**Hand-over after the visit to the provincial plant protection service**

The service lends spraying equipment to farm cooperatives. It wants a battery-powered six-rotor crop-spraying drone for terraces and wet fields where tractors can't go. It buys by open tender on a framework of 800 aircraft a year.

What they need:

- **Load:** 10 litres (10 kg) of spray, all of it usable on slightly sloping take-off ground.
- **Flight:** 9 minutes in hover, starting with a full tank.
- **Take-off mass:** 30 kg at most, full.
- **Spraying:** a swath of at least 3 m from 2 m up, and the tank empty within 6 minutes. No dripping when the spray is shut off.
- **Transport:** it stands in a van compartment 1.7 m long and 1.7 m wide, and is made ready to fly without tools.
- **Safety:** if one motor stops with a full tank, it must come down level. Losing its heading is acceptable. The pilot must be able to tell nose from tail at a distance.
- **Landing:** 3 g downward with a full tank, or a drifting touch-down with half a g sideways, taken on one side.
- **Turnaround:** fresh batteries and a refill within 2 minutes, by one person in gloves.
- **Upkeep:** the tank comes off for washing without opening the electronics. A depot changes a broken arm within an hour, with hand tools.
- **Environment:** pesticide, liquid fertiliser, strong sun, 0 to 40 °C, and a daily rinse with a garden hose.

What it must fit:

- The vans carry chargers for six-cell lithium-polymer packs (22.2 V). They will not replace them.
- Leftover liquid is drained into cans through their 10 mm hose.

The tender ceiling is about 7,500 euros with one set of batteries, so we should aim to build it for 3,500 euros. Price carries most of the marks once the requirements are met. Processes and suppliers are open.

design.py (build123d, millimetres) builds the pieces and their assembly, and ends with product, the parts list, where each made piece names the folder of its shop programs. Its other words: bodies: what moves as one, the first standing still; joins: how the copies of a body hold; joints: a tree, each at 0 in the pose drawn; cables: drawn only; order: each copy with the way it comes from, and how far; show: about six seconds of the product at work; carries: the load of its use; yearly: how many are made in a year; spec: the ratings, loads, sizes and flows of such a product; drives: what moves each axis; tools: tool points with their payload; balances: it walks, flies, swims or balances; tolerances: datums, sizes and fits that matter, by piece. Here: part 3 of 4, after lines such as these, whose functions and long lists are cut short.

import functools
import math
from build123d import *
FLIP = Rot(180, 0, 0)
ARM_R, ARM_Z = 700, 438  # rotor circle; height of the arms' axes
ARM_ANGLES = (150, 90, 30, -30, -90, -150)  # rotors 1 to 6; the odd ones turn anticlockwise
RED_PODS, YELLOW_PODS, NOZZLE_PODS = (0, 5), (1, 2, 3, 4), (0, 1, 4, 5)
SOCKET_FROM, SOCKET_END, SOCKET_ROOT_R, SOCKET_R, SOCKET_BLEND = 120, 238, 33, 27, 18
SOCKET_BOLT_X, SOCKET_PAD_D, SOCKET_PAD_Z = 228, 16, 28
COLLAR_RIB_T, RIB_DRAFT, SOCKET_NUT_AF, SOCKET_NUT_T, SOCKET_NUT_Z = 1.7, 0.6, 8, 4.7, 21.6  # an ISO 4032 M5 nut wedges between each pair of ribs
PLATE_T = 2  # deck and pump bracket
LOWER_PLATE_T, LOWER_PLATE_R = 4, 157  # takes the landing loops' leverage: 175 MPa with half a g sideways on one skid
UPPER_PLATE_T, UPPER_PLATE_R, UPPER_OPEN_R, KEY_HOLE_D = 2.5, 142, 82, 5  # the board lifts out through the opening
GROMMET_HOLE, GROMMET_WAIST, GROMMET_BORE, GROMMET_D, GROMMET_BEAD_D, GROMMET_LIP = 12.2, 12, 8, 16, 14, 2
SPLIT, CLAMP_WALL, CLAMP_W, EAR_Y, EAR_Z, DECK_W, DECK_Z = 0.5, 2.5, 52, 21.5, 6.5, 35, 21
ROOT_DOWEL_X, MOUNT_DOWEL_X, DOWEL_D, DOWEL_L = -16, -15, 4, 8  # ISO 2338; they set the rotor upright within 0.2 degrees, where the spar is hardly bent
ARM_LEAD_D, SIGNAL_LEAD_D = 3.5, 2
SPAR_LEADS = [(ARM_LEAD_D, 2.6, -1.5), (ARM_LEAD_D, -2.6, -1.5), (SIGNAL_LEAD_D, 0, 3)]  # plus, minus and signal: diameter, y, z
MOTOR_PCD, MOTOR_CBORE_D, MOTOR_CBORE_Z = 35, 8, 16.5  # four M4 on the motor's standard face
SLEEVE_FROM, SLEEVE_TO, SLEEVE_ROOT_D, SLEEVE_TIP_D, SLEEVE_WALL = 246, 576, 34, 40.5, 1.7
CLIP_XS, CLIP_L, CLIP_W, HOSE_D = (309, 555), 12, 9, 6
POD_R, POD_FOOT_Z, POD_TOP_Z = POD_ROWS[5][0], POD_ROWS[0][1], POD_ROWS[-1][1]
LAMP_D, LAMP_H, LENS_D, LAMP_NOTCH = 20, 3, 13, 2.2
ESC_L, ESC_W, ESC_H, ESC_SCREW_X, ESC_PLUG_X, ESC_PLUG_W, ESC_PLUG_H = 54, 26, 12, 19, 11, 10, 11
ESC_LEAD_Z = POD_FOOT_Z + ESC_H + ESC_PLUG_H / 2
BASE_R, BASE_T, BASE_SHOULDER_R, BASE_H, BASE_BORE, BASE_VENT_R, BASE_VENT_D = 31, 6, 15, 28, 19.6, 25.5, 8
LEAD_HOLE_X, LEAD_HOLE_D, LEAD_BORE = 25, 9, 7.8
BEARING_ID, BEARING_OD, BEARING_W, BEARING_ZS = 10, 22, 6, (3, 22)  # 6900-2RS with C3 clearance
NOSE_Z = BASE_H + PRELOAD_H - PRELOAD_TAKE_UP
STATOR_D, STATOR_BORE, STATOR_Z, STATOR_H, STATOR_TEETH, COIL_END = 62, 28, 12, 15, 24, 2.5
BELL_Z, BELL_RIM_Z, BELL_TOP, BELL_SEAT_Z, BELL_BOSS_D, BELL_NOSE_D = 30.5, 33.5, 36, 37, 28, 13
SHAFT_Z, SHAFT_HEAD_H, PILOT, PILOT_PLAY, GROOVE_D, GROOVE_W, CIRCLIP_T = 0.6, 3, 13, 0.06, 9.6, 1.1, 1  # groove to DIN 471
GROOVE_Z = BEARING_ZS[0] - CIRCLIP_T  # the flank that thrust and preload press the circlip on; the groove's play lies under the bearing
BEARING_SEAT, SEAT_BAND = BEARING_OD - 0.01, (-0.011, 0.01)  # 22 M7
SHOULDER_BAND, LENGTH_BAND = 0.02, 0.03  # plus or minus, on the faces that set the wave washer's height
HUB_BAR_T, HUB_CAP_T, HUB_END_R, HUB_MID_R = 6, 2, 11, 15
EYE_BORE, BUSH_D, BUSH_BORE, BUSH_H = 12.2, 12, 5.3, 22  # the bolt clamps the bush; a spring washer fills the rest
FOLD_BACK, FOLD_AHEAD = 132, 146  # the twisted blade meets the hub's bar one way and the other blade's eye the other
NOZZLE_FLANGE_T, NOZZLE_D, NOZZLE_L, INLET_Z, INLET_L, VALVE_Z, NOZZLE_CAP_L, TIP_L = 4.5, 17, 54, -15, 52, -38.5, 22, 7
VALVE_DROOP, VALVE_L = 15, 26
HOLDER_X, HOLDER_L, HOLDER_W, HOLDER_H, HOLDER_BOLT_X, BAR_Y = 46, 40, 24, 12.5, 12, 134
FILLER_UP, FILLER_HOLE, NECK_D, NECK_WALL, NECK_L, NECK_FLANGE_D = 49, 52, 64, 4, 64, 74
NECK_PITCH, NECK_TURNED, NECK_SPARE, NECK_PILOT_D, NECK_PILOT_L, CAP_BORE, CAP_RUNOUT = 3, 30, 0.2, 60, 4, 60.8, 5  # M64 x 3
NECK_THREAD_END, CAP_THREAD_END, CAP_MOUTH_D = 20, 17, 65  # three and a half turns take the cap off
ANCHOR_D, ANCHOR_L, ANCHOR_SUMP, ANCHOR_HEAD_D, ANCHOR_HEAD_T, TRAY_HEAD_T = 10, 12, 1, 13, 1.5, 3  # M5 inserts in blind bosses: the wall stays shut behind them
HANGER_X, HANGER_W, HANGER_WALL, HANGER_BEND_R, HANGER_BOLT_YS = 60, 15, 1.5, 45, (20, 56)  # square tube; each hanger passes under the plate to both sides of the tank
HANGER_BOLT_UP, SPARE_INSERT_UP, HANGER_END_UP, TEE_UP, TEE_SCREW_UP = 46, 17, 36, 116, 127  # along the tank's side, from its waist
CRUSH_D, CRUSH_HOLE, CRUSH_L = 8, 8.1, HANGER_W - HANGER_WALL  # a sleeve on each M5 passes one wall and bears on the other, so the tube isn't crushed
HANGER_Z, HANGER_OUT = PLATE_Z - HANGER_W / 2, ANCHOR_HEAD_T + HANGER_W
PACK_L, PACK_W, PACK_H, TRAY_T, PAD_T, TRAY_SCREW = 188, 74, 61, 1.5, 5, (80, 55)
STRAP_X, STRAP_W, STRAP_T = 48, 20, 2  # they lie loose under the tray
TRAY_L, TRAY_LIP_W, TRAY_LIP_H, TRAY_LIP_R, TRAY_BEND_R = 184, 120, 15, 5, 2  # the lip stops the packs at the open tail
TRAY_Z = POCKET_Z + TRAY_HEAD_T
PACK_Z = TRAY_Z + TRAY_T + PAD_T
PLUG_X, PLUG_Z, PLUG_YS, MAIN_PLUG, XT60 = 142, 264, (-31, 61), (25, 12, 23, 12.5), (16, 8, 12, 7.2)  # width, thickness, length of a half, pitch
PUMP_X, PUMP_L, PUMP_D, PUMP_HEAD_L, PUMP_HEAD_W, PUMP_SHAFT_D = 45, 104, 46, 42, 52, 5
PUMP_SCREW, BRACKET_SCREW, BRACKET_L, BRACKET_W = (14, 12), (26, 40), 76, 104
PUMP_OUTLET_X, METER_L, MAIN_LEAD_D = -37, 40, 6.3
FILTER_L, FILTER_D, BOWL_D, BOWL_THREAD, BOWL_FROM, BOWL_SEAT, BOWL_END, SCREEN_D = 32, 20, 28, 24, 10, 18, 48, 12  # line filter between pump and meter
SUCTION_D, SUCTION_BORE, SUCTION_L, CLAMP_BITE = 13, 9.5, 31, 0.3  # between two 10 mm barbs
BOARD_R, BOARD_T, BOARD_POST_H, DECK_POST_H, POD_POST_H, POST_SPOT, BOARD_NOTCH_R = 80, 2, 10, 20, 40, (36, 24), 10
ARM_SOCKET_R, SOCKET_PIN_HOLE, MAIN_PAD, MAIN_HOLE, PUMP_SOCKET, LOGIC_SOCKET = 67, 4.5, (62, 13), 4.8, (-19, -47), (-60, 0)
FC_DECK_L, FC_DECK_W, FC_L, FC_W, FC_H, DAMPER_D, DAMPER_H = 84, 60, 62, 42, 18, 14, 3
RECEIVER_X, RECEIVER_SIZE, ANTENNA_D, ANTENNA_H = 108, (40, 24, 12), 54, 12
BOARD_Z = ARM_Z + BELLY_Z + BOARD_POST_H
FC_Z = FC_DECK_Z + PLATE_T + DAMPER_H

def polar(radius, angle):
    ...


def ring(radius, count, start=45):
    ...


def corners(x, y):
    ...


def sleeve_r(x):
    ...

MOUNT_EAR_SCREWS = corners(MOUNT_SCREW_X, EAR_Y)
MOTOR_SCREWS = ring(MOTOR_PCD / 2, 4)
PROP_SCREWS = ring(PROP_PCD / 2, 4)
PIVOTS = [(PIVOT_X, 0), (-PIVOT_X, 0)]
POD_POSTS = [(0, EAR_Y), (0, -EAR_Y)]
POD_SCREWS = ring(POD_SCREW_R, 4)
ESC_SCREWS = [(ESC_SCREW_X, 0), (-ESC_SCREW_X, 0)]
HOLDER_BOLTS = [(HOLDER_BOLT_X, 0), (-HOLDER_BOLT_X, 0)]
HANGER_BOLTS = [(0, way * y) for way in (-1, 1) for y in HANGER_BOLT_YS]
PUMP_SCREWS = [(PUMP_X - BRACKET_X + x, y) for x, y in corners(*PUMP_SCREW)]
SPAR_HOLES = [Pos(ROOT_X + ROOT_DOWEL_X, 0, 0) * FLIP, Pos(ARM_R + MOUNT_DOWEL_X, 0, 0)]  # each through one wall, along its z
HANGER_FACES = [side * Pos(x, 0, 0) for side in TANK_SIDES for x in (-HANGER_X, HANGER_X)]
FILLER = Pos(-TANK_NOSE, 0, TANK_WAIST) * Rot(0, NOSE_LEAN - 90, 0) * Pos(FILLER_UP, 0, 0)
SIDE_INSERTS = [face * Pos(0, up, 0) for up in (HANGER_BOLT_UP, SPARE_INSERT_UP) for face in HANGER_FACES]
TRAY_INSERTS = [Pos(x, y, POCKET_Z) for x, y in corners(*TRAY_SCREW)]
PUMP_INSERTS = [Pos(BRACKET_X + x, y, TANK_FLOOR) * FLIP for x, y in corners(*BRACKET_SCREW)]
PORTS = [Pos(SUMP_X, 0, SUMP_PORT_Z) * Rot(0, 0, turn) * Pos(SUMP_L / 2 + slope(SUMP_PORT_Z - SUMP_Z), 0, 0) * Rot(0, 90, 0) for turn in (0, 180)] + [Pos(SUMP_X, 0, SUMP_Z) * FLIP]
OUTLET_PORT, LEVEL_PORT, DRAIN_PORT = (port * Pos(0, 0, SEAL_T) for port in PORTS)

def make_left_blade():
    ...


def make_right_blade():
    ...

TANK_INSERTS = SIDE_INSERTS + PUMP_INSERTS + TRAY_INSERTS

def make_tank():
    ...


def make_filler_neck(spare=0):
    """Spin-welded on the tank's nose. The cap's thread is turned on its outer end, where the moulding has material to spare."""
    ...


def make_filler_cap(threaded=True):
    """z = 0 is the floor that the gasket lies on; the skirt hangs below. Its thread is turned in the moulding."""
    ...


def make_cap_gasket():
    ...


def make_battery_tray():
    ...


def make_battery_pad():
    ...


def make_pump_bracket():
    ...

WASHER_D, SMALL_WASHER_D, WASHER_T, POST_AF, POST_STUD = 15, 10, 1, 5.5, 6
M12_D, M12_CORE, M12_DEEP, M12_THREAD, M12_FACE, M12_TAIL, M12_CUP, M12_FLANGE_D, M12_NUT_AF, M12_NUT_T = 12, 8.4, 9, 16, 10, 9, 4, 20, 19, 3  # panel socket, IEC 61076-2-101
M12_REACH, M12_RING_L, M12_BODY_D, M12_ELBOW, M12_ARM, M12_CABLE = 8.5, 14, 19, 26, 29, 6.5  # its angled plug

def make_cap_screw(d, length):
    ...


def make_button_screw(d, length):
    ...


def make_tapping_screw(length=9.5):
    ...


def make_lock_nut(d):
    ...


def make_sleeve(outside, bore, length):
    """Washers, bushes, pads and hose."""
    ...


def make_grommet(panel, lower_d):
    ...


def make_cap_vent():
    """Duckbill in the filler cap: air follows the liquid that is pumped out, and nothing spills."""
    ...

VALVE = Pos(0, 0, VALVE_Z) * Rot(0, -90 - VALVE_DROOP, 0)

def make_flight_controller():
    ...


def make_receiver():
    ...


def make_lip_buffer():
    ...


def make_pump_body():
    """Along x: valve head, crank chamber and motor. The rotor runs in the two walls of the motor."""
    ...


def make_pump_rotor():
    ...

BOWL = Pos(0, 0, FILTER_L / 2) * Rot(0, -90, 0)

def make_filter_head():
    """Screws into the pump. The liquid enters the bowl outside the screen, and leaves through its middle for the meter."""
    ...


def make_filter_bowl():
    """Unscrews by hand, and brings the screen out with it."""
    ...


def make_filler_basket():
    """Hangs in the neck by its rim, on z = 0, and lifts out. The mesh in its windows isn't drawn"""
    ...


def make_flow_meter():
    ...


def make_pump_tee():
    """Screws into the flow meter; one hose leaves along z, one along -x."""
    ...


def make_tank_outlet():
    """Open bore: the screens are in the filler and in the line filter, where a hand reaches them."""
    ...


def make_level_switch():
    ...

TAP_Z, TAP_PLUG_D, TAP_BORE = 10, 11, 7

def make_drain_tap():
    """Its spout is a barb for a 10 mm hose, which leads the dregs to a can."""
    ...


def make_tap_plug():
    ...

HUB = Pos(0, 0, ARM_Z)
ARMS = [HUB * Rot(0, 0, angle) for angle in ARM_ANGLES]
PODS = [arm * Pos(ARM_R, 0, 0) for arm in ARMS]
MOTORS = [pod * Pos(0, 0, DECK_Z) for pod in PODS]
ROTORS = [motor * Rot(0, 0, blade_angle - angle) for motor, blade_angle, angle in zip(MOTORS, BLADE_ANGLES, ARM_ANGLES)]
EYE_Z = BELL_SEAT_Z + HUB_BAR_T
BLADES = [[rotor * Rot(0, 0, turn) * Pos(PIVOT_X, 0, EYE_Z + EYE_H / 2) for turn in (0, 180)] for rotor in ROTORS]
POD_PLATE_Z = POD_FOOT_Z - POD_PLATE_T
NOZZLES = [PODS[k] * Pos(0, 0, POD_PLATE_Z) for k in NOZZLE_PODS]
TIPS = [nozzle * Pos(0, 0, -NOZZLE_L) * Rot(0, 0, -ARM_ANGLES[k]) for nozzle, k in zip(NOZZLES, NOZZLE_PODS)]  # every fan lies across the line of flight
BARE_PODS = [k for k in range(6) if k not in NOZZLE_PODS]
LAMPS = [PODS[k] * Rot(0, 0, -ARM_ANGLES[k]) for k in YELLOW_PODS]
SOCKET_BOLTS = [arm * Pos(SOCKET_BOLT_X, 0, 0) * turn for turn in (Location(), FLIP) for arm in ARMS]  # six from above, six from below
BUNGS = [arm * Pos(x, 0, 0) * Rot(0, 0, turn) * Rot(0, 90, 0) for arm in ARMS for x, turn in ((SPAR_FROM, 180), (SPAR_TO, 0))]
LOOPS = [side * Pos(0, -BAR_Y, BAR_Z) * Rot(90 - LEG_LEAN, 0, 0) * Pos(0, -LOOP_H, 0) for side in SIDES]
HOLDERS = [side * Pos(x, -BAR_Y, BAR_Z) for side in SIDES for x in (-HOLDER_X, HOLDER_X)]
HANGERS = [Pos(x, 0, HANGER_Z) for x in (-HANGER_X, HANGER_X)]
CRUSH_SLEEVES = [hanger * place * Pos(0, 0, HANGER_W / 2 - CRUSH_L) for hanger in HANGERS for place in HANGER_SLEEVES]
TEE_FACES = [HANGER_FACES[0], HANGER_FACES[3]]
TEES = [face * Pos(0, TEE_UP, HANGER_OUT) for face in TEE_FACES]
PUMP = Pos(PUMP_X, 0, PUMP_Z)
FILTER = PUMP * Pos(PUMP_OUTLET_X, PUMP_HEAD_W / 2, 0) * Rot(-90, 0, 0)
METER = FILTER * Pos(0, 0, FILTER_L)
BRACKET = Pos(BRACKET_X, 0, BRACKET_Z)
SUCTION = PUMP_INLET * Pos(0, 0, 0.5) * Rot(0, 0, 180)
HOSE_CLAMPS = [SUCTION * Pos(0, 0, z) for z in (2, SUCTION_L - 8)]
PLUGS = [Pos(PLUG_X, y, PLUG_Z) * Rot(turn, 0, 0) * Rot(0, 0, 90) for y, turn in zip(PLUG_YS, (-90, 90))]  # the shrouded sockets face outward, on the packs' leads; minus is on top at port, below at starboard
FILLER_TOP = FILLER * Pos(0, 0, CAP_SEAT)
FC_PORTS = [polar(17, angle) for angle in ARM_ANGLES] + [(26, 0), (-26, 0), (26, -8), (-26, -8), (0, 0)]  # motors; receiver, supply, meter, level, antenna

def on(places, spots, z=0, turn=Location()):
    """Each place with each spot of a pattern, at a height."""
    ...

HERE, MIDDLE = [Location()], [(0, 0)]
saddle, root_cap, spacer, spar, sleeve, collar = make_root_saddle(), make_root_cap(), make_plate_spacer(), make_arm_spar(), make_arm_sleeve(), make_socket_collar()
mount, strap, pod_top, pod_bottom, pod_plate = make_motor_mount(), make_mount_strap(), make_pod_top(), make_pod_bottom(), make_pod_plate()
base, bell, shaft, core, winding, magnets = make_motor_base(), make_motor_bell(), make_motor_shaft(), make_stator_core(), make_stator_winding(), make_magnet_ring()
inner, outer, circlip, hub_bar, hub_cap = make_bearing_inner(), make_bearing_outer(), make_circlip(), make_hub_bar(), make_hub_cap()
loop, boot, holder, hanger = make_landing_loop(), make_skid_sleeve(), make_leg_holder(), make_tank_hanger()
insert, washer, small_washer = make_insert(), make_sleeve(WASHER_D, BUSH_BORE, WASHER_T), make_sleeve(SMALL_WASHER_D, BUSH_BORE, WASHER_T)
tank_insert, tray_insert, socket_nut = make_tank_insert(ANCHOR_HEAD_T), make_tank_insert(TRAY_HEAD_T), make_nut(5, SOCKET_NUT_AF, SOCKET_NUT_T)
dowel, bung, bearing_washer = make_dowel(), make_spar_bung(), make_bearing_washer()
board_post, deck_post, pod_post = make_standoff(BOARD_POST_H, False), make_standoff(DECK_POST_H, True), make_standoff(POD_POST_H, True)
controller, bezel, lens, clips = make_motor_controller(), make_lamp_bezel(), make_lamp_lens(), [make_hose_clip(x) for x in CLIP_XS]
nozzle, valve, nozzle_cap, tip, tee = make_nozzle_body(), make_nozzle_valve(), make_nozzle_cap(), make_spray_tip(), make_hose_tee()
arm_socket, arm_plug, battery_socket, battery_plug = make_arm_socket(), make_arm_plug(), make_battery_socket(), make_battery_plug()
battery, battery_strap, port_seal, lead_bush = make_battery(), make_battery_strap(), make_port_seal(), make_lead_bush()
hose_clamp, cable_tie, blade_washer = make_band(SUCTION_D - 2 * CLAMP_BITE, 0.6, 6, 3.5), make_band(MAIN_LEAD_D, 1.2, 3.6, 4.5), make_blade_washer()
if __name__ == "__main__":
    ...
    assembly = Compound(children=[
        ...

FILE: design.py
        Pos(0, 0, FC_Z) * make_flight_controller(),  # Flight controller-1
        HUB * Pos(RECEIVER_X, 0, DECK_Z + UPPER_PLATE_T) * make_receiver(),  # Receiver-1
        *[p * spar for p in ARMS],  # Arm spar
        *[p * hole * Pos(0, 0, DECK_Z - DOWEL_L) * dowel for hole in SPAR_HOLES for p in ARMS],  # Spar dowel
        *[p * bung for p in BUNGS],  # Spar bung
        *[p * Pos(SLEEVE_FROM, 0, 0) * Rot(0, 90, 0) * sleeve for p in ARMS],  # Arm sleeve
        *[p * Pos(SOCKET_END, 0, 0) * Rot(0, 90, 0) * collar for p in ARMS],  # Socket collar
        *[p * washer for p in on(SOCKET_BOLTS, MIDDLE, SOCKET_PAD_Z)],  # Socket washer
        *[p * make_button_screw(5, 12) for p in on(SOCKET_BOLTS, MIDDLE, SOCKET_PAD_Z + WASHER_T)],  # Socket bolt
        *[p * socket_nut for p in on(SOCKET_BOLTS, MIDDLE, SOCKET_NUT_Z, FLIP)],  # Socket nut
        *[ARMS[k] * Pos(CLIP_XS[0], 0, 0) * clips[0] for k in NOZZLE_PODS],  # Inner hose clip
        *[ARMS[k] * Pos(CLIP_XS[1], 0, 0) * clips[1] for k in NOZZLE_PODS],  # Outer hose clip
        *[p * mount for p in PODS],  # Motor mount
        *[p * strap for p in PODS],  # Mount strap
        *[p * make_cap_screw(4, 14) for p in on(PODS, MOUNT_EAR_SCREWS, -EAR_Z, FLIP)],  # Mount clamp screw
        *[p * make_button_screw(4, 10) for p in on(PODS, MOTOR_SCREWS, MOTOR_CBORE_Z, FLIP)],  # Motor screw
        *[PODS[k] * pod_top for k in YELLOW_PODS],  # Yellow pod top
        *[PODS[k] * pod_bottom for k in YELLOW_PODS],  # Yellow pod bottom
        *[PODS[k] * pod_top for k in RED_PODS],  # Red pod top
        *[PODS[k] * pod_bottom for k in RED_PODS],  # Red pod bottom
        *[p * bezel for p in LAMPS],  # Lamp bezel
        *[p * lens for p in LAMPS],  # Lamp lens
        *[p * pod_post for p in on(PODS, POD_POSTS, -EAR_Z, FLIP)],  # Pod standoff
        *[p * pod_plate for p in on(PODS, MIDDLE, POD_PLATE_Z)],  # Pod plate
        *[p * make_tapping_screw() for p in on(PODS, POD_SCREWS, POD_PLATE_Z, FLIP)],  # Pod screw
        *[p * controller for p in on(PODS, MIDDLE, POD_FOOT_Z)],  # Motor controller
        *[p * make_button_screw(3, 8) for p in on(PODS, ESC_SCREWS, POD_PLATE_Z, FLIP)],  # Controller screw
        *[p * make_button_screw(3, 6) for p in on([PODS[k] for k in BARE_PODS], POD_POSTS, POD_PLATE_Z, FLIP)],  # Tail pod screw
        *[p * make_button_screw(3, 12) for p in on(NOZZLES, POD_POSTS, -NOZZLE_FLANGE_T, FLIP)],  # Nozzle screw
        *[p * nozzle for p in NOZZLES],  # Nozzle body
        *[p * VALVE * Pos(0, 0, VALVE_L - 4) * valve for p in NOZZLES],  # Anti-drip valve
        *[p * nozzle_cap for p in on(NOZZLES, MIDDLE, -NOZZLE_L)],  # Nozzle cap
        *[p * tip for p in TIPS],  # Spray tip
        *[p * base for p in MOTORS],  # Motor base
        *[p * Pos(LEAD_HOLE_X, 0, 0) * lead_bush for p in MOTORS],  # Lead bush
        *[p * core for p in MOTORS],  # Stator core
        *[p * winding for p in MOTORS],  # Stator winding
        *[p * Pos(0, 0, z) * outer for p in MOTORS for z in BEARING_ZS],  # Bearing outer ring
        *[p * Pos(0, 0, z) * inner for p in ROTORS for z in BEARING_ZS],  # Bearing inner ring
        *[p * bearing_washer for p in on(ROTORS, MIDDLE, BASE_H)],  # Bearing washer
        *[p * bell for p in ROTORS],  # Motor bell
        *[p * magnets for p in ROTORS],  # Magnet ring
        *[p * shaft for p in ROTORS],  # Motor shaft
        *[p * circlip for p in on(ROTORS, MIDDLE, GROOVE_Z)],  # Circlip
        *[p * hub_bar for p in on(ROTORS, MIDDLE, BELL_SEAT_Z)],  # Hub bar
        *[p * make_button_screw(3, 12) for p in on(ROTORS, PROP_SCREWS, EYE_Z)],  # Hub screw
        *[p * make_sleeve(BUSH_D, BUSH_BORE, BUSH_H) for p in on(ROTORS, PIVOTS, EYE_Z)],  # Blade bush
        *[p * make_left_blade() for pair in BLADES[0::2] for p in pair],  # Anticlockwise blade
        *[p * make_right_blade() for pair in BLADES[1::2] for p in pair],  # Clockwise blade
        *[p * blade_washer for p in on(ROTORS, PIVOTS, EYE_Z + BUSH_H)],  # Blade washer
        *[p * hub_cap for p in on(ROTORS, MIDDLE, EYE_Z + BUSH_H)],  # Hub cap
        *[p * make_button_screw(5, 30) for p in on(ROTORS, PIVOTS, EYE_Z + BUSH_H + HUB_CAP_T)],  # Blade bolt
        *[p * loop for p in LOOPS],  # Landing loop
        *[p * Rot(0, turn, 0) * boot for p in LOOPS for turn in (0, 180)],  # Skid sleeve
        *[p * holder for p in HOLDERS + [place * FLIP for place in HOLDERS]],  # Leg holder
        *[p * make_cap_screw(5, 40) for p in on(HOLDERS, HOLDER_BOLTS, HOLDER_H + LOWER_PLATE_T)],  # Leg bolt
        *[p * make_lock_nut(5) for p in on(HOLDERS, HOLDER_BOLTS, -HOLDER_H, FLIP)],  # Leg nut
        *[p * hanger for p in HANGERS],  # Tank hanger
        *[p * make_sleeve(CRUSH_D, BUSH_BORE, CRUSH_L) for p in CRUSH_SLEEVES],  # Crush sleeve
        *[p * make_button_screw(5, 30) for p in on(HANGERS, HANGER_BOLTS, HANGER_W / 2 + LOWER_PLATE_T)],  # Hanger bolt
        *[p * small_washer for p in on(HANGERS, HANGER_BOLTS, -HANGER_W / 2, FLIP) + on(HANGER_FACES, [(0, HANGER_BOLT_UP)], HANGER_OUT)],  # Hanger washer
        *[p * make_lock_nut(5) for p in on(HANGERS, HANGER_BOLTS, -HANGER_W / 2 - WASHER_T, FLIP)],  # Hanger nut
        Location() * make_tank(),  # Tank-1
        *[p * tank_insert for p in SIDE_INSERTS + PUMP_INSERTS],  # Tank insert
        *[p * tray_insert for p in TRAY_INSERTS],  # Tray insert
        *[p * make_button_screw(5, 25) for p in on(HANGER_FACES, [(0, HANGER_BOLT_UP)], HANGER_OUT + WASHER_T)],  # Tank bolt
        FILLER * make_filler_neck(),  # Filler neck-1
        FILLER * Pos(0, 0, NECK_L) * make_filler_basket(),  # Filler basket-1
        FILLER_TOP * make_cap_gasket(),  # Cap gasket-1
        FILLER_TOP * make_filler_cap(),  # Filler cap-1
        FILLER_TOP * make_cap_vent(),  # Cap vent-1
        *[p * port_seal for p in PORTS],  # Port seal
        OUTLET_PORT * make_tank_outlet(),  # Tank outlet-1
        LEVEL_PORT * make_level_switch(),  # Level switch-1
        DRAIN_PORT * make_drain_tap(),  # Drain tap-1
        DRAIN_PORT * Pos(0, 0, TAP_Z) * make_tap_plug(),  # Tap plug-1
        BRACKET * make_pump_bracket(),  # Pump bracket-1
        *[p * make_grommet(PLATE_T, GROMMET_D) for p in on([BRACKET], corners(*BRACKET_SCREW), PLATE_T)],  # Pump mount
        *[p * make_sleeve(GROMMET_BORE, BUSH_BORE, PLATE_T + 2 * GROMMET_LIP) for p in on([BRACKET], corners(*BRACKET_SCREW), -GROMMET_LIP)],  # Mount bush
        *[p * washer for p in on([BRACKET], corners(*BRACKET_SCREW), -GROMMET_LIP, FLIP)],  # Mount washer
        *[p * make_button_screw(5, 16) for p in on([BRACKET], corners(*BRACKET_SCREW), -GROMMET_LIP - WASHER_T, FLIP)],  # Bracket screw
        *[p * make_button_screw(4, 8) for p in on([BRACKET], PUMP_SCREWS, PLATE_T)],  # Pump screw
        PUMP * make_pump_body(),  # Pump body-1
        PUMP * make_pump_rotor(),  # Pump rotor-1
        SUCTION * make_sleeve(SUCTION_D, SUCTION_BORE, SUCTION_L),  # Suction hose-1
        *[p * hose_clamp for p in HOSE_CLAMPS],  # Hose clamp
        FILTER * make_filter_head(),  # Filter head-1
        FILTER * BOWL * Pos(0, 0, BOWL_FROM) * make_sleeve(SCREEN_D, SCREEN_D - 2, BOWL_END - BOWL_FROM - 2),  # Filter screen-1
        FILTER * BOWL * make_filter_bowl(),  # Filter bowl-1
        METER * make_flow_meter(),  # Flow meter-1
        METER * Pos(0, 0, METER_L) * make_pump_tee(),  # Pump tee-1
        *[p * tee for p in TEES],  # Hose tee
        *[p * make_button_screw(4, 25) for p in on(TEE_FACES, [(0, TEE_SCREW_UP)], HANGER_OUT + 4)],  # Tee screw
        *[p * make_lock_nut(4) for p in on(TEE_FACES, [(0, TEE_SCREW_UP)], ANCHOR_HEAD_T, FLIP)],  # Tee nut
        Pos(0, 0, TRAY_Z) * make_battery_tray(),  # Battery tray-1
        *[p * make_button_screw(5, 12) for p in on(HERE, corners(*TRAY_SCREW), TRAY_Z + TRAY_T)],  # Tray screw
        Pos(0, 0, TRAY_Z + TRAY_T) * make_battery_pad(),  # Battery pad-1
        Pos(PACK_L / 2, 0, TRAY_Z + TRAY_LIP_H) * make_lip_buffer(),  # Lip buffer-1

        *[Pos(0, way * PACK_W / 2, PACK_Z) * battery for way in (-1, 1)],  # Battery
        *[Pos(way * STRAP_X, 0, TRAY_Z) * battery_strap for way in (-1, 1)],  # Battery strap
        *[p * battery_socket for p in PLUGS],  # Battery socket
        *[p * battery_plug for p in PLUGS],  # Battery plug
    ])

# Product

YELLOW, RED, BLACK, DARK, CLEAR_ANODISED = "#eac612 plastic", "#c4162a plastic", "#17171a plastic", "#1c1c1f anodised", "anodised aluminium"
PITCH = {3: 0.5, 4: 0.7, 5: 0.8, 12: 1.5, M12_THREAD: 1.5, BOWL_THREAD: 1.5, NECK_D: NECK_PITCH}


def thread(male, d, start, end, pitch=None):
    return {"male": male, "d": d, "pitch": pitch or PITCH[d], "from": list(start), "to": list(end)}


def made(folder, material, finish, **more):
    return {"folder": folder, "material": material, "finish": finish, **more}


def bought(name, material, finish, grams, **more):
    return {"bought": name, "material": material, "finish": finish, "grams": grams, **more}


ALUMINIUM, PROFILE, SHEET = "aluminium 6061-T6", "aluminium 6063-T6", "aluminium 5052-H32"
MOTOR_KIT = "frameless brushless outrunner motor 6215, 170 KV, 48 V 2000 W"
NOZZLE_KIT = "spray nozzle with diaphragm anti-drip valve and 110-015 flat-fan tip, 6 mm push-in inlet"
PUMP_KIT = "diaphragm pump with DC motor 48 V 30 W, 3.5 l/min, 5 bar, with bypass relief valve"
FILTER_KIT = "line filter with screw bowl, seal and 100 mesh stainless screen, 10 bar, M12 x 1.5"
SOCKET_KIT = "sealed M12 panel socket with lock nut, A-coded, 5 poles, 60 V 4 A"
LAMP_KIT = "stick-on LED tail lamp 20 mm, 5 V 0.5 W"
TAP_KIT = "quarter-turn drain tap with barbed shank 10 mm, 10 mm hose barb and friction plug"
WASHER = bought("large or penny washer ISO7093 M5, 15 x 1, stainless", "stainless steel 304", "blackened steel", 1.2)
STUD = thread(True, 3, (0, 0, -0.75), (0, 0, -POST_STUD))
# Blackened A2. Every screw in a metal thread goes in with medium thread-locker, or has a nylon patch where it passes ASA.
SCREWS = {
    "ISO7380 M3x6": ["Deck screw", "Tail pod screw"], "ISO7380 M3x8": ["Standoff screw", "Lid screw", "Controller screw"], "ISO7380 M3x12": ["Nozzle screw", "Hub screw"],
    "ISO7380 M4x8": ["Plate screw", "Pump screw"], "ISO7380 M4x10": ["Saddle screw", "Spacer screw", "Motor screw"], "ISO7380 M4x25": ["Tee screw"],
    "ISO7380 M5x12": ["Tray screw", "Socket bolt"], "ISO7380 M5x16": ["Bracket screw"], "ISO7380 M5x25": ["Tank bolt"], "ISO7380 M5x30": ["Hanger bolt", "Blade bolt"],
    "ISO4762 M4x14": ["Root clamp screw", "Mount clamp screw"], "ISO4762 M5x40": ["Leg bolt"], "ISO7089 M5": ["Hanger washer"], "ISO2338 4x8": ["Spar dowel"],
    "ISO4032 M5": ["Socket nut"], "ISO10511 M4": ["Tee nut"], "ISO7040 M5": ["Leg nut", "Hanger nut"], "TAPPING 2.9x9.5": ["Antenna cap screw", "Pod screw"], "TAPPING 2.9x13": ["Shell screw"],
}
PIECES = {
    "Lower plate": made("lower_plate", ALUMINIUM, DARK),
    "Upper plate": made("upper_plate", ALUMINIUM, DARK),
    "Plate spacer": made("plate_spacer", ALUMINIUM, "aluminium"),
    "Root saddle": made("root_saddle", PROFILE, CLEAR_ANODISED),
    "Root cap": made("root_cap", PROFILE, CLEAR_ANODISED),
    "Controller deck": made("controller_deck", ALUMINIUM, DARK),
    "Distribution board": made("distribution_board", "FR4", "green plastic"),
    "Lower shell": made("lower_shell", "ASA", YELLOW),
    "Upper shell": made("upper_shell", "ASA", YELLOW),
    "Lid": made("lid", "ASA", YELLOW),
    "Antenna cap": made("antenna_cap", "ASA", YELLOW),
    "Lid gasket": made("lid_gasket", "foam", "black foam"),
    "Socket collar": made("socket_collar", "ASA", YELLOW),
    "Arm spar": made("arm_spar", ALUMINIUM, DARK),
    "Spar bung": made("spar_bung", "rubber EPDM", "black rubber"),
    "Arm sleeve": made("arm_sleeve", "ASA", YELLOW),
    "Motor mount": made("motor_mount", PROFILE, CLEAR_ANODISED),
    "Mount strap": made("mount_strap", PROFILE, CLEAR_ANODISED),
    "Yellow pod top": made("pod_top", "ASA", YELLOW),
    "Yellow pod bottom": made("pod_bottom", "ASA", YELLOW),
    "Red pod top": made("pod_top", "ASA", RED),
    "Red pod bottom": made("pod_bottom", "ASA", RED),
    "Pod plate": made("pod_plate", ALUMINIUM, DARK),
    "Motor base": made("motor_base", ALUMINIUM, DARK),
    "Motor bell": made("motor_bell", ALUMINIUM, DARK),
    "Motor shaft": made("motor_shaft", "stainless steel 303", "stainless steel"),
    "Hub bar": made("hub_bar", ALUMINIUM, DARK),
    "Hub cap": made("hub_cap", ALUMINIUM, DARK),
    "Anticlockwise blade": made("left_blade", "PA6-GF30", BLACK),
    "Clockwise blade": made("right_blade", "PA6-GF30", BLACK),
    "Landing loop": made("landing_loop", ALUMINIUM, DARK),
    "Leg holder": made("leg_holder", PROFILE, DARK),
    "Tank hanger": made("tank_hanger", ALUMINIUM, DARK),
    "Tank": made("tank", "HDPE", "#e4e1d6 plastic"),
    "Filler neck": made("filler_neck", "HDPE", "#e4e1d6 plastic", threads=[thread(True, NECK_D, (0, 0, NECK_L - NECK_PILOT_L), (0, 0, NECK_L - NECK_THREAD_END))]),
    "Filler cap": made("filler_cap", "PP", "#c9cac8 plastic", threads=[thread(False, NECK_D, (0, 0, -CAP_THREAD_END), (0, 0, -CAP_RUNOUT))]),
    "Cap gasket": made("cap_gasket", "rubber EPDM", "black rubber"),
    "Battery tray": made("battery_tray", SHEET, DARK),
    "Battery pad": made("battery_pad", "foam", "black foam"),
    "Pump bracket": made("pump_bracket", ALUMINIUM, DARK),
    **{name: {"bought": size, "material": "stainless steel 304", "finish": "blackened steel"} for size, names in SCREWS.items() for name in names},
    "Blade washer": bought("light bowed spring washer 12.4 x 20 x 0.3, free height 1.7, 20 N at 0.7, stainless", "stainless spring steel 301", "stainless steel", 0.46, flexible=True),
    "Bearing washer": bought("wave spring washer for bearing 624, 12.6 x 10 x 0.2, 15 N", "spring steel", "bright steel", 0.072, flexible=True),
    "Lid insert": {"bought": "INSERT M3x5"},
    "Bearing outer ring": {"bought": "BEARING 6900"},
    "Bearing inner ring": {"bought": "BEARING 6900"},
    "Circlip": bought("shaft circlip DIN 471 10 x 1, groove 9.6 x 1.1", "spring steel", "blackened spring steel", 0.427),
    "Belly grommet": bought("push-in rubber grommet for a 12 mm hole, 12 x 8, 4 mm panel", "rubber", "black rubber", 0.9, flexible=True),
    "Pump mount": bought("rubber grommet for a 12 mm hole, 12 x 8, 2 mm panel", "rubber", "black rubber", 0.95, flexible=True),
    "Lead bush": bought("silicone cable bush for a 9 mm hole in a 6 mm wall", "silicone", "black rubber", 0.2, flexible=True),
    "Socket washer": WASHER,
    "Mount washer": WASHER,
    "Blade bush": bought("spacer bush 12 x 5.3 x 22, anodised aluminium", "aluminium", CLEAR_ANODISED, 5.4),
    "Crush sleeve": bought("spacer bush 8 x 5.3 x 13.5, anodised aluminium", "aluminium", CLEAR_ANODISED, 1),
    "Mount bush": bought("spacer bush 8 x 5.3 x 6, stainless", "stainless steel 304", "stainless steel", 1.3),
    "Board standoff": bought("hexagon standoff M3 x 10, 5.5 across flats, brass", "brass", "brass", 1.7, threads=[thread(False, 3, (0, 0, 0), (0, 0, BOARD_POST_H))]),
    "Deck standoff": bought("male-female hexagon standoff M3 x 20 + 6, 5.5 across flats, brass", "brass", "brass", 4.45, threads=[STUD, thread(False, 3, (0, 0, DECK_POST_H), (0, 0, DECK_POST_H - POST_STUD))]),
    "Pod standoff": bought("male-female hexagon standoff M3 x 40 + 6, 5.5 across flats, aluminium", "aluminium", "aluminium", 2.9, threads=[STUD, thread(False, 3, (0, 0, POD_POST_H), (0, 0, POD_POST_H - POST_STUD))]),
    "Tank insert": bought("blind knurled heat-set insert M5, 10 x 12, head 13 x 1.5, brass", "brass", "blackened brass", 7.7, threads=[thread(False, 5, (0, 0, ANCHOR_HEAD_T), (0, 0, 2 - ANCHOR_L))]),
    "Tray insert": bought("blind knurled heat-set insert M5, 10 x 12, head 13 x 3, brass", "brass", "blackened brass", 9.1, threads=[thread(False, 5, (0, 0, TRAY_HEAD_T), (0, 0, 2 - ANCHOR_L))]),
    "Stator core": bought(MOTOR_KIT, "electrical steel M270-35A", "steel", 140),
    "Stator winding": bought(MOTOR_KIT, "copper", "copper", 65),
    "Magnet ring": bought(MOTOR_KIT, "steel", "blackened steel", 90),
    "Motor controller": bought("potted field-oriented motor controller (ESC) 12S 80 A, with 5 V lamp output", "aluminium", DARK, 70, threads=[thread(False, 3, (x, y, 0), (x, y, 8)) for x, y in ESC_SCREWS]),
    "Flight controller": bought("flight controller with inertial sensors and barometer, 5 V 3 W", "aluminium", "aluminium", 75),
    "Damping pad": bought("self-adhesive damping pad 14 x 3", "foam", "grey foam", 0.2),
    "Receiver": bought("radio receiver 2.4 GHz, 5 V 0.5 W, with adhesive pad", "ABS", BLACK, 15),
    "Satellite antenna": bought("satellite receiver and compass module 5 V 0.5 W, with adhesive pad", "ABS", BLACK, 32),
    "Arm socket": bought("XT60 board socket, 60 A", "PA6", "#f0b020 plastic", 3.5),
    "Arm plug": bought("XT60 cable plug, 60 A", "PA6", "#f0b020 plastic", 3.5),
    "Battery socket": bought("keyed two-pole anti-spark connector pair, 150 A, 300 A peak", "PA6", "#eeb070 plastic", 12),
    "Battery plug": bought("keyed two-pole anti-spark connector pair, 150 A, 300 A peak", "PA6", "#eeb070 plastic", 12),
    "Arm fuse": bought("board fuse 60 A, 75 V DC, opens within 0.1 s at 480 A", "FR4", "#e8e4d8 plastic", 0.8),
    "Belly socket": bought(SOCKET_KIT, "brass, nickel plated", "nickel", 20, threads=[thread(True, M12_THREAD, (0, 0, 0), (0, 0, M12_FACE)), thread(False, M12_D, (0, 0, M12_FACE - M12_DEEP), (0, 0, M12_FACE), 1)]),
    "Belly socket nut": bought(SOCKET_KIT, "brass, nickel plated", "nickel", 2.8, threads=[thread(False, M12_THREAD, (0, 0, 0), (0, 0, M12_NUT_T))]),
    "Belly plug": bought("sealed angled M12 plug with screw ring, A-coded, 5 poles, 60 V 4 A", "PA6", BLACK, 23, threads=[thread(True, M12_D, (0, 0, 0), (0, 0, M12_REACH), 1)]),
    "Battery": bought("lithium-polymer battery pack 6S 22.2 V 16 Ah 15C, 30C peak, with thermistor, slow 200 A fuse (58 V DC, holds 240 A for a minute) and protection board that opens after 0.2 s at 480 A", "PVC", "#2b2a26 plastic", 1915),
    "Lip buffer": bought("self-adhesive closed-cell foam strip 10 x 3, 100 long", "foam", "black foam", 0.4),
    "Battery strap": bought("hook-and-loop battery strap 20 x 2 x 500", "fabric", "black fabric", 12, flexible=True),
    "Lamp bezel": bought(LAMP_KIT, "PC", BLACK, 1),
    "Lamp lens": bought(LAMP_KIT, "PC", "#f4e9b0 plastic", 0.4),
    "Nozzle body": bought(NOZZLE_KIT, "PP-GF30", BLACK, 20),
    "Anti-drip valve": bought(NOZZLE_KIT, "PP-GF30", BLACK, 8),
    "Nozzle cap": bought(NOZZLE_KIT, "acetal (POM)", "#145a38 plastic", 7),
    "Spray tip": bought(NOZZLE_KIT, "acetal (POM)", "#145a38 plastic", 1.5),
    "Inner hose clip": bought("self-adhesive hose clip 6 mm, for a 35 mm tube", "PA6", BLACK, 0.8),
    "Outer hose clip": bought("self-adhesive hose clip 6 mm, for a 40 mm tube", "PA6", BLACK, 0.8),
    "Skid sleeve": bought("EPDM foam rubber tube 17 x 26, 183 long", "foam", "black rubber", 12, flexible=True),
    "Port seal": bought("top-hat tank seal for a 13 mm hole and a 10 mm shank, EPDM", "rubber EPDM", "black rubber", 0.7, flexible=True),
    "Cap vent": bought("duckbill vent valve for a 6 mm hole, FKM", "rubber FKM", "black rubber", 0.3, flexible=True),
    "Suction hose": bought("EPDM hose 9.5 x 13, 31 long", "rubber EPDM", "black rubber", 2.3, flexible=True),
    "Hose clamp": bought("ear clamp for a 13 mm hose, stainless", "stainless steel 304", "stainless steel", 1.3),
    "Cable tie": bought("nylon cable tie 3.6 wide, cut off", "PA6", BLACK, 0.3, flexible=True),
    "Filler basket": bought("filler strainer basket 46 x 50, 50 mesh", "PP", "#c9cac8 plastic", 6),
    "Tank outlet": bought("tank outlet, barbed shank 10 mm, 10 mm hose barb", "PP", BLACK, 2),
    "Filter head": bought(FILTER_KIT, "PP-GF30", BLACK, 14, threads=[thread(True, 12, (0, 0, 0), (0, 0, -9)), thread(False, 12, (0, 0, FILTER_L), (0, 0, FILTER_L - 10)), thread(False, BOWL_THREAD, (-BOWL_SEAT, 0, FILTER_L / 2), (-BOWL_FROM, 0, FILTER_L / 2))]),
    "Filter screen": bought(FILTER_KIT, "stainless steel 316", "stainless steel", 2),
    "Filter bowl": bought(FILTER_KIT, "PP-GF30", BLACK, 8, threads=[thread(True, BOWL_THREAD, (0, 0, BOWL_SEAT), (0, 0, BOWL_FROM + 1))]),
    "Level switch": bought("liquid level switch with reed contact, 5 V, barbed shank 10 mm", "PP", BLACK, 10),
    "Drain tap": bought(TAP_KIT, "PP", BLACK, 4),
    "Tap plug": bought(TAP_KIT, "PP", BLACK, 1),
    "Pump body": bought(PUMP_KIT, "PA6-GF30", BLACK, 270, threads=[*[thread(False, 4, (x, y, PUMP_D / 2), (x, y, PUMP_D / 2 - 7.5)) for x, y in corners(*PUMP_SCREW)], thread(False, 12, (PUMP_OUTLET_X, PUMP_HEAD_W / 2, 0), (PUMP_OUTLET_X, PUMP_HEAD_W / 2 - 10, 0))]),
    "Pump rotor": bought(PUMP_KIT, "steel", "steel", 110),
    "Flow meter": bought("turbine flow sensor with reed contact, 0.3 to 6 l/min, 5 V, M12 x 1.5", "acetal (POM)", BLACK, 25, threads=[thread(True, 12, (0, 0, 0), (0, 0, -9)), thread(False, 12, (0, 0, METER_L), (0, 0, METER_L - 10))]),
    "Pump tee": bought("push-in run tee M12 x 1.5, for 6 mm hose", "acetal (POM)", BLACK, 8, threads=[thread(True, 12, (0, 0, 0), (0, 0, -8))]),
    "Hose tee": bought("push-in union tee with mounting lug, for 6 mm hose", "acetal (POM)", BLACK, 7),
}
# The motor's bearing seats, and the faces that set its preload
BASE_SEATS = [{"at": [0, 0, z + BEARING_W / 2], "size": list(SEAT_BAND)} for z in BEARING_ZS]
BASE_SHOULDERS = [{"at": [(BASE_BORE + BEARING_OD) / 4, 0, z], "place": SHOULDER_BAND} for z in (BEARING_ZS[0] + BEARING_W, BEARING_ZS[1])]
TOLERANCES = {
    "Motor base": {"features": BASE_SEATS + BASE_SHOULDERS},
    "Motor bell": {"features": [{"at": [(BEARING_ID + BELL_NOSE_D) / 4, 0, NOSE_Z], "place": LENGTH_BAND}]},
    "Motor shaft": {"features": [{"at": [(GROOVE_D + BEARING_ID) / 4, 0, GROOVE_Z], "place": LENGTH_BAND}]},
}


def some(name, first, last=None):
    """Copies first to last of a piece; with one number, that many."""
    return [f"{name}-{n}" for n in (range(first, last + 1) if last else range(1, first + 1))]


def of(name, k, each=1):
    """The copies that belong to arm k, or to the kth of anything."""
    return some(name, k * each + 1, (k + 1) * each)


def pod_halves(k):
    colour, pods = ("Red", RED_PODS) if k in RED_PODS else ("Yellow", YELLOW_PODS)
    return [f"{colour} pod {half}-{pods.index(k) + 1}" for half in ("top", "bottom")]


def blades(k):
    return of("Clockwise blade" if k % 2 else "Anticlockwise blade", k // 2, 2)


def spot(place, x=0, y=0, z=0):
    return [round(v, 3) for v in (place * Pos(x, y, z)).position]


def way(place, x=0, y=0, z=1):
    return [round(v, 6) for v in (place * Pos(x, y, z)).position - place.position]


ROTOR_PARTS = {"Motor bell": 1, "Magnet ring": 1, "Motor shaft": 1, "Circlip": 1, "Bearing inner ring": 2, "Bearing washer": 1, "Hub bar": 1, "Hub screw": 4, "Blade bush": 2, "Blade washer": 2, "Hub cap": 1, "Blade bolt": 2}
ROTOR_NAMES = [f"rotor {k + 1}" for k in range(6)]
BLADE_NAMES = [[f"blade {k + 1}{side}" for side in "ab"] for k in range(6)]
BODIES = {
    "frame": ["Lower plate-1"],
    **{name: [copy for piece, each in ROTOR_PARTS.items() for copy in of(piece, k, each)] for k, name in enumerate(ROTOR_NAMES)},
    **{name: [copy] for k in range(6) for name, copy in zip(BLADE_NAMES[k], blades(k))},
    "pump rotor": ["Pump rotor-1"],
    "tap plug": ["Tap plug-1"],
}


def fold_joints(k):
    """The blades fold by hand for transport; in flight their own pull keeps them straight."""
    swing = [-FOLD_AHEAD, FOLD_BACK] if k % 2 else [-FOLD_BACK, FOLD_AHEAD]
    sides = zip(BLADE_NAMES[k], BLADES[k], blades(k), of("Blade washer", k, 2))
    return [{"name": name, "type": "hinge", "on": ROTOR_NAMES[k], "moves": name, "at": spot(place), "axis": [0, 0, 1], "range": swing, "holds_by": [washer, copy]} for name, place, copy, washer in sides]


JOINTS = [
    *[{"name": name, "type": "hinge", "on": "frame", "moves": name, "at": spot(MOTORS[k], z=BASE_H / 2), "axis": [0, 0, 1]} for k, name in enumerate(ROTOR_NAMES)],
    *[joint for k in range(6) for joint in fold_joints(k)],
    {"name": "pump", "type": "hinge", "on": "frame", "moves": "pump rotor", "at": spot(PUMP, x=20), "axis": [1, 0, 0]},
    {"name": "drain tap", "type": "hinge", "on": "frame", "moves": "tap plug", "at": spot(DRAIN_PORT, z=TAP_Z), "axis": [0, 1, 0], "range": [0, 90], "holds_by": ["Drain tap-1", "Tap plug-1"]},
]
# Rotors: 170 rpm a volt is 0.056 N m an ampere, so 27 A give the rated torque and 45 A the peak. With a full tank each lifts
#   43 N at 4,100 rpm and 1.3 N m; at the peak it lifts 85 N at 5,700 rpm. The controllers cap the speed at 6,000 rpm.
DRIVES = [
    *[{"joint": name, "by": [f"Stator core-{k + 1}", f"Magnet ring-{k + 1}"], "rated": 1.5, "peak": 2.5, "speed": 36000, "brake": False} for k, name in enumerate(ROTOR_NAMES)],
    {"joint": "pump", "by": ["Pump body-1", "Pump rotor-1"], "rated": 0.07, "peak": 0.2, "speed": 18000, "brake": False},
]


def pairs(firsts, seconds, how):
    return [[a, b, how] for a, b in zip(firsts, seconds * (len(firsts) // len(seconds)))]


def arm_joins(k):
    top, bottom = pod_halves(k)
    joins = [[top, bottom, "glue"], *pairs([top, bottom], of("Arm sleeve", k), "glue"), *pairs(of("Arm socket", k) + of("Arm fuse", k), ["Distribution board-1"], "solder")]
    joins += pairs(of("Arm plug", k), of("Arm socket", k), "press")  # plugged in by hand and held by its sprung pins
    joins += pairs(of("Stator core", k), of("Motor base", k), "glue") + pairs(of("Magnet ring", k), of("Motor bell", k), "glue")  # retaining compound
    joins += pairs(of("Bearing outer ring", k, 2), of("Motor base", k), "press")  # with retaining compound, against creep in the warm aluminium
    joins += pairs(of("Motor bell", k), of("Motor shaft", k), "press")
    joins += pairs(of("Spar dowel", k) + of("Spar dowel", k + 6), of("Root saddle", k) + of("Motor mount", k), "press") + pairs(of("Spar bung", k, 2), of("Arm spar", k), "press")
    joins += pairs(of("Root cap", k) + of("Root saddle", k) + of("Motor mount", k) + of("Mount strap", k), of("Arm spar", k), "clamp")
    joins += pairs(of("Circlip", k), of("Motor shaft", k), "snap") + pairs(of("Lead bush", k), of("Motor base", k), "snap")
    if k in YELLOW_PODS:
        joins += pairs([top, bottom], of("Lamp bezel", YELLOW_PODS.index(k)), "glue")
    if k in NOZZLE_PODS:
        joins += pairs([f"{side} hose clip-{NOZZLE_PODS.index(k) + 1}" for side in ("Inner", "Outer")], of("Arm sleeve", k), "glue")
    return joins


JOINS = [
    *[join for k in range(6) for join in arm_joins(k)],
    *pairs(some("Lid insert", 4), ["Upper shell-1"], "press"),  # knurled, and melted in with a hot tip
    *pairs(some("Damping pad", 4), ["Controller deck-1"], "glue"),
    *pairs(some("Damping pad", 4), ["Flight controller-1"], "glue"),
    ["Receiver-1", "Upper plate-1", "glue"],
    ["Satellite antenna-1", "Lid-1", "glue"],
    *pairs(["Battery pad-1", "Lip buffer-1"], ["Battery tray-1"], "glue"),
    ["Filler neck-1", "Tank-1", "weld"],  # spin-welded in a jig
    ["Filler basket-1", "Filler neck-1", "rests"],
    ["Cap vent-1", "Filler cap-1", "snap"],
    ["Cap gasket-1", "Filler cap-1", "press"],
    *pairs(some("Tank insert", 12) + some("Tray insert", 4), ["Tank-1"], "press"),  # melted in with a hot tip
    *pairs(some("Port seal", 3), ["Tank-1"], "snap"),
    *pairs(["Tank outlet-1", "Level switch-1", "Drain tap-1"], some("Port seal", 3), "press"),
    *pairs(["Tank outlet-1", "Pump body-1"], ["Suction hose-1"], "press"),
    *pairs(some("Hose clamp", 2), ["Suction hose-1"], "crimp"),
    *pairs(some("Belly grommet", 2), ["Lower plate-1"], "snap"),
    *[[sleeve, f"Landing loop-{n // 2 + 1}", "press"] for n, sleeve in enumerate(some("Skid sleeve", 4))],
    *[[strap, held, "tie"] for strap in some("Battery strap", 2) for held in (*some("Battery", 2), "Battery tray-1")],
]

# Order of assembly

ABOVE, BENEATH, ASTERN = [0, 0, 1], [0, 0, -1], [1, 0, 0]


def put(copies, source=None, travel=30):
    copies = [copies] if isinstance(copies, str) else copies
    return {"put": copies, "from": source, "travel": travel} if source else {"put": copies}


def one_by_one(copies, places, travel=30):
    return [put(copy, way(place), travel) for copy, place in zip(copies, places)]


def group(name, steps, source, travel):
    return [{"group": name, "steps": steps}, put("@" + name, source, travel)]


def motor_steps(k):
    low, high = zip(of("Bearing outer ring", k, 2), of("Bearing inner ring", k, 2))
    bell = [put(of("Motor bell", k)), put(of("Motor shaft", k), ABOVE, 45), put(of("Magnet ring", k), BENEATH, 40)]
    return [
        put(of("Motor base", k)), put(of("Lead bush", k), ABOVE), put(list(low), BENEATH, 15), put(list(high), ABOVE, 15), put(of("Stator core", k) + of("Stator winding", k), ABOVE),
        put(of("Bearing washer", k), ABOVE, 10), *group(f"bell {k + 1}", bell, ABOVE, 40), put(of("Circlip", k), BENEATH, 10),
        *group(f"mount {k + 1}", [put(of("Motor mount", k)), put(of("Spar dowel", k + 6), BENEATH)], BENEATH, 30), put(of("Motor screw", k, 4), BENEATH),
    ]


def arm_steps(k):
    top, bottom = pod_halves(k)
    inward = way(ARMS[k], -1, 0, 0)
    plate = [put(of("Pod plate", k)), put(of("Motor controller", k), ABOVE), put(of("Controller screw", k, 2), BENEATH)]
    collar = [put(of("Socket collar", k)), put(of("Socket nut", k) + of("Socket nut", k + 6), inward, 20)]
    lamp = [put(of("Lamp bezel", YELLOW_PODS.index(k)) + of("Lamp lens", YELLOW_PODS.index(k)), ASTERN, 10)] if k in YELLOW_PODS else []  # it hangs by its lead while the halves are closed over that
    steps = [
        put(of("Arm spar", k)), *one_by_one(of("Spar bung", k, 2), BUNGS[2 * k :], 15), *group(f"motor {k + 1}", motor_steps(k), ABOVE, 30), put(of("Mount strap", k), BENEATH),
        put(of("Mount clamp screw", k, 4), BENEATH), put(of("Pod standoff", k, 2), BENEATH),
        put(top, ABOVE, 70), put(bottom, BENEATH, 60), *lamp, put(of("Arm sleeve", k), inward, 500), *group(f"collar {k + 1}", collar, inward, 180),
        *group(f"pod plate {k + 1}", plate, BENEATH, 50), put(of("Pod screw", k, 4), BENEATH),  # the controller is plugged in below the pod, on its leads' slack
    ]
    if k in BARE_PODS:
        return steps + [put(of("Tail pod screw", BARE_PODS.index(k), 2), BENEATH)]
    n = NOZZLE_PODS.index(k)
    nozzle = [copy for piece in ("Nozzle body", "Anti-drip valve", "Nozzle cap", "Spray tip") for copy in of(piece, n)]
    return steps + [put(nozzle, BENEATH), put(of("Nozzle screw", n, 2), BENEATH), put(of("Inner hose clip", n) + of("Outer hose clip", n), BENEATH)]


def propeller_steps(k):
    return [put(of("Hub bar", k), ABOVE), put(of("Hub screw", k, 4), ABOVE), put(of("Blade bush", k, 2), ABOVE), put(blades(k), ABOVE), put(of("Blade washer", k, 2), ABOVE), put(of("Hub cap", k), ABOVE), put(of("Blade bolt", k, 2), ABOVE, 35)]


def loop_steps(n):
    return [put(of("Landing loop", n)), *[{"put": [sleeve], "along": f"Landing loop-{n + 1}"} for sleeve in of("Skid sleeve", n, 2)]]


PUMP_STEPS = [
    put("Pump bracket-1"), put(some("Pump mount", 4), ABOVE, 10), put(some("Mount bush", 4), ABOVE, 10), put(["Pump body-1", "Pump rotor-1"], BENEATH),
    put(some("Pump screw", 4), ABOVE), put("Filter head-1", way(FILTER)), put("Filter screen-1", way(FILTER * BOWL)), put("Filter bowl-1", way(FILTER * BOWL), 45),
    put("Flow meter-1", way(METER)), put("Pump tee-1", way(METER)),
]
SUCTION_STEPS = [put("Suction hose-1"), put("Hose clamp-1", way(SUCTION, z=-1), 15), put("Hose clamp-2", way(SUCTION), 15)]
TANK_STEPS = [
    put("Tank-1"), *one_by_one(some("Tank insert", 12) + some("Tray insert", 4), TANK_INSERTS, 60),
    put("Filler neck-1", way(FILLER)), put("Filler basket-1", way(FILLER), 60),
    *one_by_one(some("Port seal", 3), PORTS, 20), *one_by_one(["Tank outlet-1", "Level switch-1"], PORTS, 30), put(["Drain tap-1", "Tap plug-1"], BENEATH),
    *group("suction", SUCTION_STEPS, ASTERN, 170), {"group": "pump", "steps": PUMP_STEPS}, {"put": ["@pump"], "path": [[14, 0, 0], [0, 0, -60]]},
    put(some("Mount washer", 4), BENEATH, 60), put(some("Bracket screw", 4), BENEATH, 70),
    *[{"put": [strap], "in_place": "opened"} for strap in some("Battery strap", 2)],  # laid open across the pocket
    put("Battery tray-1", ABOVE, 50), put(some("Tray screw", 4), ABOVE, 60), put("Battery pad-1", ABOVE, 50), put("Lip buffer-1", ABOVE, 50),
    *group("filler cap", [put("Filler cap-1"), put("Cap vent-1", way(FILLER), 20), put("Cap gasket-1", way(FILLER, z=-1))], way(FILLER), 30),
]
LID_STEPS = [put("Lid-1"), put("Satellite antenna-1", ABOVE), put("Antenna cap-1", ABOVE), put(some("Antenna cap screw", 3), BENEATH, 60)]
ORDER = [
    put("Lower plate-1"), put(some("Belly grommet", 2), ABOVE, 10), put("Belly socket-1", ABOVE), put("Belly socket nut-1", BENEATH),
    put(some("Root saddle", 6), ABOVE), put(some("Saddle screw", 24), BENEATH), put(some("Spar dowel", 6), ABOVE),
    put(some("Plate spacer", 6), ABOVE), put(some("Spacer screw", 6), BENEATH),
    put(some("Board standoff", 4), ABOVE), put(some("Standoff screw", 4), BENEATH),
    put(some("Leg bolt", 8), ABOVE, 45), put(some("Leg holder", 4), BENEATH, 40),
    *[step for n in range(2) for step in group(f"loop {n + 1}", loop_steps(n), BENEATH, 30)],
    put(some("Leg holder", 5, 8), BENEATH, 30), put(some("Leg nut", 8), BENEATH, 30),
    put(some("Hanger bolt", 8), ABOVE, 35), put(some("Tank hanger", 2), BENEATH, 400), *one_by_one(some("Crush sleeve", 12), CRUSH_SLEEVES),
    put(some("Hanger washer", 8), BENEATH), put(some("Hanger nut", 8), BENEATH),
    put("Lower shell-1", ABOVE, 90), put(some("Shell screw", 6), BENEATH),
    *group("board", [put("Distribution board-1"), put(some("Arm fuse", 6) + some("Arm socket", 6), ABOVE)], ABOVE, 80),
    *[{"put": [tie], "in_place": "tied"} for tie in some("Cable tie", 2)],
    put(some("Deck standoff", 4), ABOVE), put("Controller deck-1", ABOVE, 60), put(some("Deck screw", 4), ABOVE),
    put(some("Damping pad", 4), ABOVE), put("Flight controller-1", ABOVE, 50),
    *[step for k in range(6) for step in group(f"arm {k + 1}", arm_steps(k), ABOVE, 60)],
    put(some("Root cap", 6), ABOVE), put(some("Root clamp screw", 24), ABOVE), put(some("Arm plug", 6), ABOVE, 60),
    put("Upper plate-1", ABOVE), put(some("Plate screw", 24), ABOVE), put(some("Spacer screw", 7, 12), ABOVE), put("Receiver-1", ABOVE),
    *group("upper shell", [put("Upper shell-1"), put(some("Lid insert", 4), ABOVE)], ABOVE, 60),
    put(some("Socket washer", 6), ABOVE), put(some("Socket bolt", 6), ABOVE),
    *[{"put": [copy], "path": [[0, 0, -40], way(arm, 500, 0, -300)]} for copies in (some("Socket washer", 7, 12), some("Socket bolt", 7, 12)) for copy, arm in zip(copies, ARMS)],
    put("Lid gasket-1", ABOVE), *group("lid", LID_STEPS, ABOVE, 30), put(some("Lid screw", 4), ABOVE),
    *one_by_one(some("Hose tee", 2), TEE_FACES, 15), *one_by_one(some("Tee screw", 2), TEE_FACES, 30), *one_by_one(some("Tee nut", 2), [face * FLIP for face in TEE_FACES], 10),
    *group("tank", TANK_STEPS, BENEATH, 270), *one_by_one(some("Hanger washer", 9, 12), HANGER_FACES, 10), *one_by_one(some("Tank bolt", 4), HANGER_FACES),
    {"put": ["Belly plug-1"], "path": [[0, 0, -45], [20, 0, 0], [0, -300, 0]]},
    *[{"put": [pack], "path": [[0, 0, 10], [280, 0, 0]]} for pack in some("Battery", 2)],  # over the tray's lip; then the straps are shut
    *[put(of("Battery socket", n) + of("Battery plug", n), ASTERN, 60) for n in range(2)],
    *[step for k in range(6) for step in propeller_steps(k)],
]

# Electrics
# 44.4 V (50.4 V full), 85 A in hover with a full tank, 240 A for seconds at full thrust: two like 6S packs in series, through the two
#   anti-spark plugs and the red and black 8 AWG leads, to the coated distribution board. Every keyed pole is minus, and the link joins
#   the port plug's plus to the starboard plug's minus, so either pack fits either plug. Each pack has a slow 200 A fuse inside.
#   Each pack's protection opens after 0.2 s at 480 A, so that a shorted arm's 60 A fuse on the board opens first. Each arm socket feeds one 80 A controller (14 A in hover, 40 A peak) by two 14 AWG leads in the spar;
#   three phase leads go on to its stator. The controllers limit their own current, have no encoder and brake electrically.
# In the spar the leads run in a braided sleeve, which isn't drawn
# Pump: 44.4 V through a 1.25 A slow fuse, switched by a 100 V transistor with a flyback diode; 0.7 A at the rated torque, 2 A at the peak.
# 5 V, 1 A: a fused converter feeds the flight controller (with the pump's signal in the same lead), and through it receiver and
#   satellite antenna. One signal lead in each spar commands its controller, which feeds its tail lamp.
# The tank's loom ends in the belly plug, whose five pins take the pump's two leads, flow meter, level switch and their common return.
# Stop: disarming by radio stops all drives, and the battery plugs are the isolator; nothing else cuts power in flight.
# Liquid: 50 mesh basket, tank, sump, pump, 100 mesh line filter, flow meter, three tees, four hoses, anti-drip valves, tips.


def run(d, finish, points, place=Location(), widest=25):
    """A lead or hose along straight runs, its corners rounded as widely as the runs allow, up to so many diameters."""
    points = [(place * Pos(*point)).position if isinstance(point, tuple) else Vector(*point) for point in points]
    runs = [b - a for a, b in zip(points, points[1:])]
    needs = [0, *(math.tan(math.radians(a.get_angle(b)) / 2) for a, b in zip(runs, runs[1:])), 0]
    fits = [line.length / max(a + b, 1e-6) for line, a, b in zip(runs, needs, needs[1:])]
    stops = [(points[0], runs[0])]
    for k in range(1, len(runs)):
        back = needs[k] * min(fits[k - 1], fits[k], widest * d)
        stops += [(points[k] - runs[k - 1].normalized() * back, runs[k - 1]), (points[k] + runs[k].normalized() * back, runs[k])]
    stops.append((points[-1], runs[-1]))
    stops = [stop for stop, after in zip(stops, stops[1:]) if (stop[0] - after[0]).length > 0.5] + stops[-1:]
    return {"d": d, "finish": finish, "through": [["frame", [round(v, 2) for v in at], [round(v, 4) for v in along.normalized()]] for at, along in stops]}


def beside(points, shift):
    """One lead of a bundle: the same runs, shifted aside; the shift turns with them."""
    points = [Vector(point) for point in points]
    ways = [(b - a).normalized() for a, b in zip(points, points[1:])]
    moved = [points[0] + Vector(shift)]
    for corner, along, onward in zip(points[1:], ways, ways[1:] + ways[-1:]):
        mitre = along + onward
        moved.append(moved[-1] + along * ((corner - moved[-1]).dot(mitre) / along.dot(mitre)))
    return [tuple(point) for point in moved]


RED_LEAD, BLACK_LEAD, SIGNAL_LEAD, HOSE = "#b0182c rubber", "black rubber", "white rubber", "#d9d6c8 plastic"
BOARD_TOP, FC_TOP = BOARD_Z + BOARD_T, FC_Z + FC_H + 3
# Service loops, stowed either side of the motor mount: with them the pod plate hangs 50 mm below its pod
POWER_LOOP = [(0, 0, 0), (38, 0, 0), (35, -25, 7), (10, -41, 8), (-20, -34, 7), (-20, -33, -27), (ESC_PLUG_X, -35, ESC_LEAD_Z), (ESC_PLUG_X, 1 - ESC_W / 2, ESC_LEAD_Z)]
PHASE_LOOP = [(LEAD_HOLE_X, 0, DECK_Z + STATOR_Z - COIL_END - 1), (LEAD_HOLE_X, 0, 4), (28, 32, 8), (-12, 40, 8), (-12, 35, -27), (LEAD_HOLE_X - 1, 33, ESC_LEAD_Z), (LEAD_HOLE_X - 1, ESC_PLUG_W / 2, ESC_LEAD_Z)]


def arm_leads(k):
    plug_z, port, socket_x = BOARD_TOP + 2 * XT60[2] - ARM_Z, math.hypot(*FC_PORTS[k]) - ARM_R, ARM_SOCKET_R - ARM_R
    leads = []
    for finish, (d, y, z) in zip((RED_LEAD, BLACK_LEAD, SIGNAL_LEAD), SPAR_LEADS):
        pole = math.copysign(XT60[3] / 2, y)
        start = [(socket_x, pole, plug_z), (socket_x, y, z)] if y else [(port, 0, FC_TOP - ARM_Z), (port, 0, 10), (socket_x - 20, 0, 10), (socket_x, y, z)]
        leads.append(run(d, finish, start + beside(POWER_LOOP, (0, y, z))[1:], PODS[k]))
    leads += [run(ARM_LEAD_D, BLACK_LEAD, beside(PHASE_LOOP, shift), PODS[k]) for shift in ring(2.05, 3, 0)]  # the three phases share one bush
    if k in YELLOW_PODS:
        angle, notch_z = -ARM_ANGLES[k], -LAMP_NOTCH / 2
        round_pod = [(*polar(38, math.copysign(step, angle)), -38) for step in range(abs(angle), 180, 30)]
        leads.append(run(1.5, BLACK_LEAD, [(*polar(POD_R, angle), notch_z), (*polar(44, angle), notch_z), (*polar(44, angle), -20), *round_pod, (-38, 0, -39), (-ESC_L / 2, 0, -39)], PODS[k]))
    return leads


def arm_hose(k):
    """From a hanger's tee to the nozzle of arm k; the starboard hoses mirror the port ones."""
    side, nose = (1 if ARM_ANGLES[k] > 0 else -1), k in RED_PODS
    x, y, z = spot(TEES[side > 0], z=6)
    slack = [[x - 12, y, z], [x - 38, y, z], [x - 85, y + side * 28, z - 8], [-205, side * 176, 318], [-212, side * 150, 385]] if nose else [[x + 12, y, z], [0, y, z], [18, side * 158, 345], [18, side * 200, 392]]
    clips = [(x + dx, 0, -sleeve_r(x) - 2 - HOSE_D / 2) for x, dx in zip(CLIP_XS, (-25, 25))]
    inlet_z = POD_PLATE_Z + INLET_Z
    return run(HOSE_D, HOSE, [*slack, (SOCKET_BOLT_X + 20, 14 * side * (1 if nose else -1), -34), *clips, (ARM_R - INLET_L - 22, 0, inlet_z), (ARM_R - INLET_L + 8, 0, inlet_z)], ARMS[k])
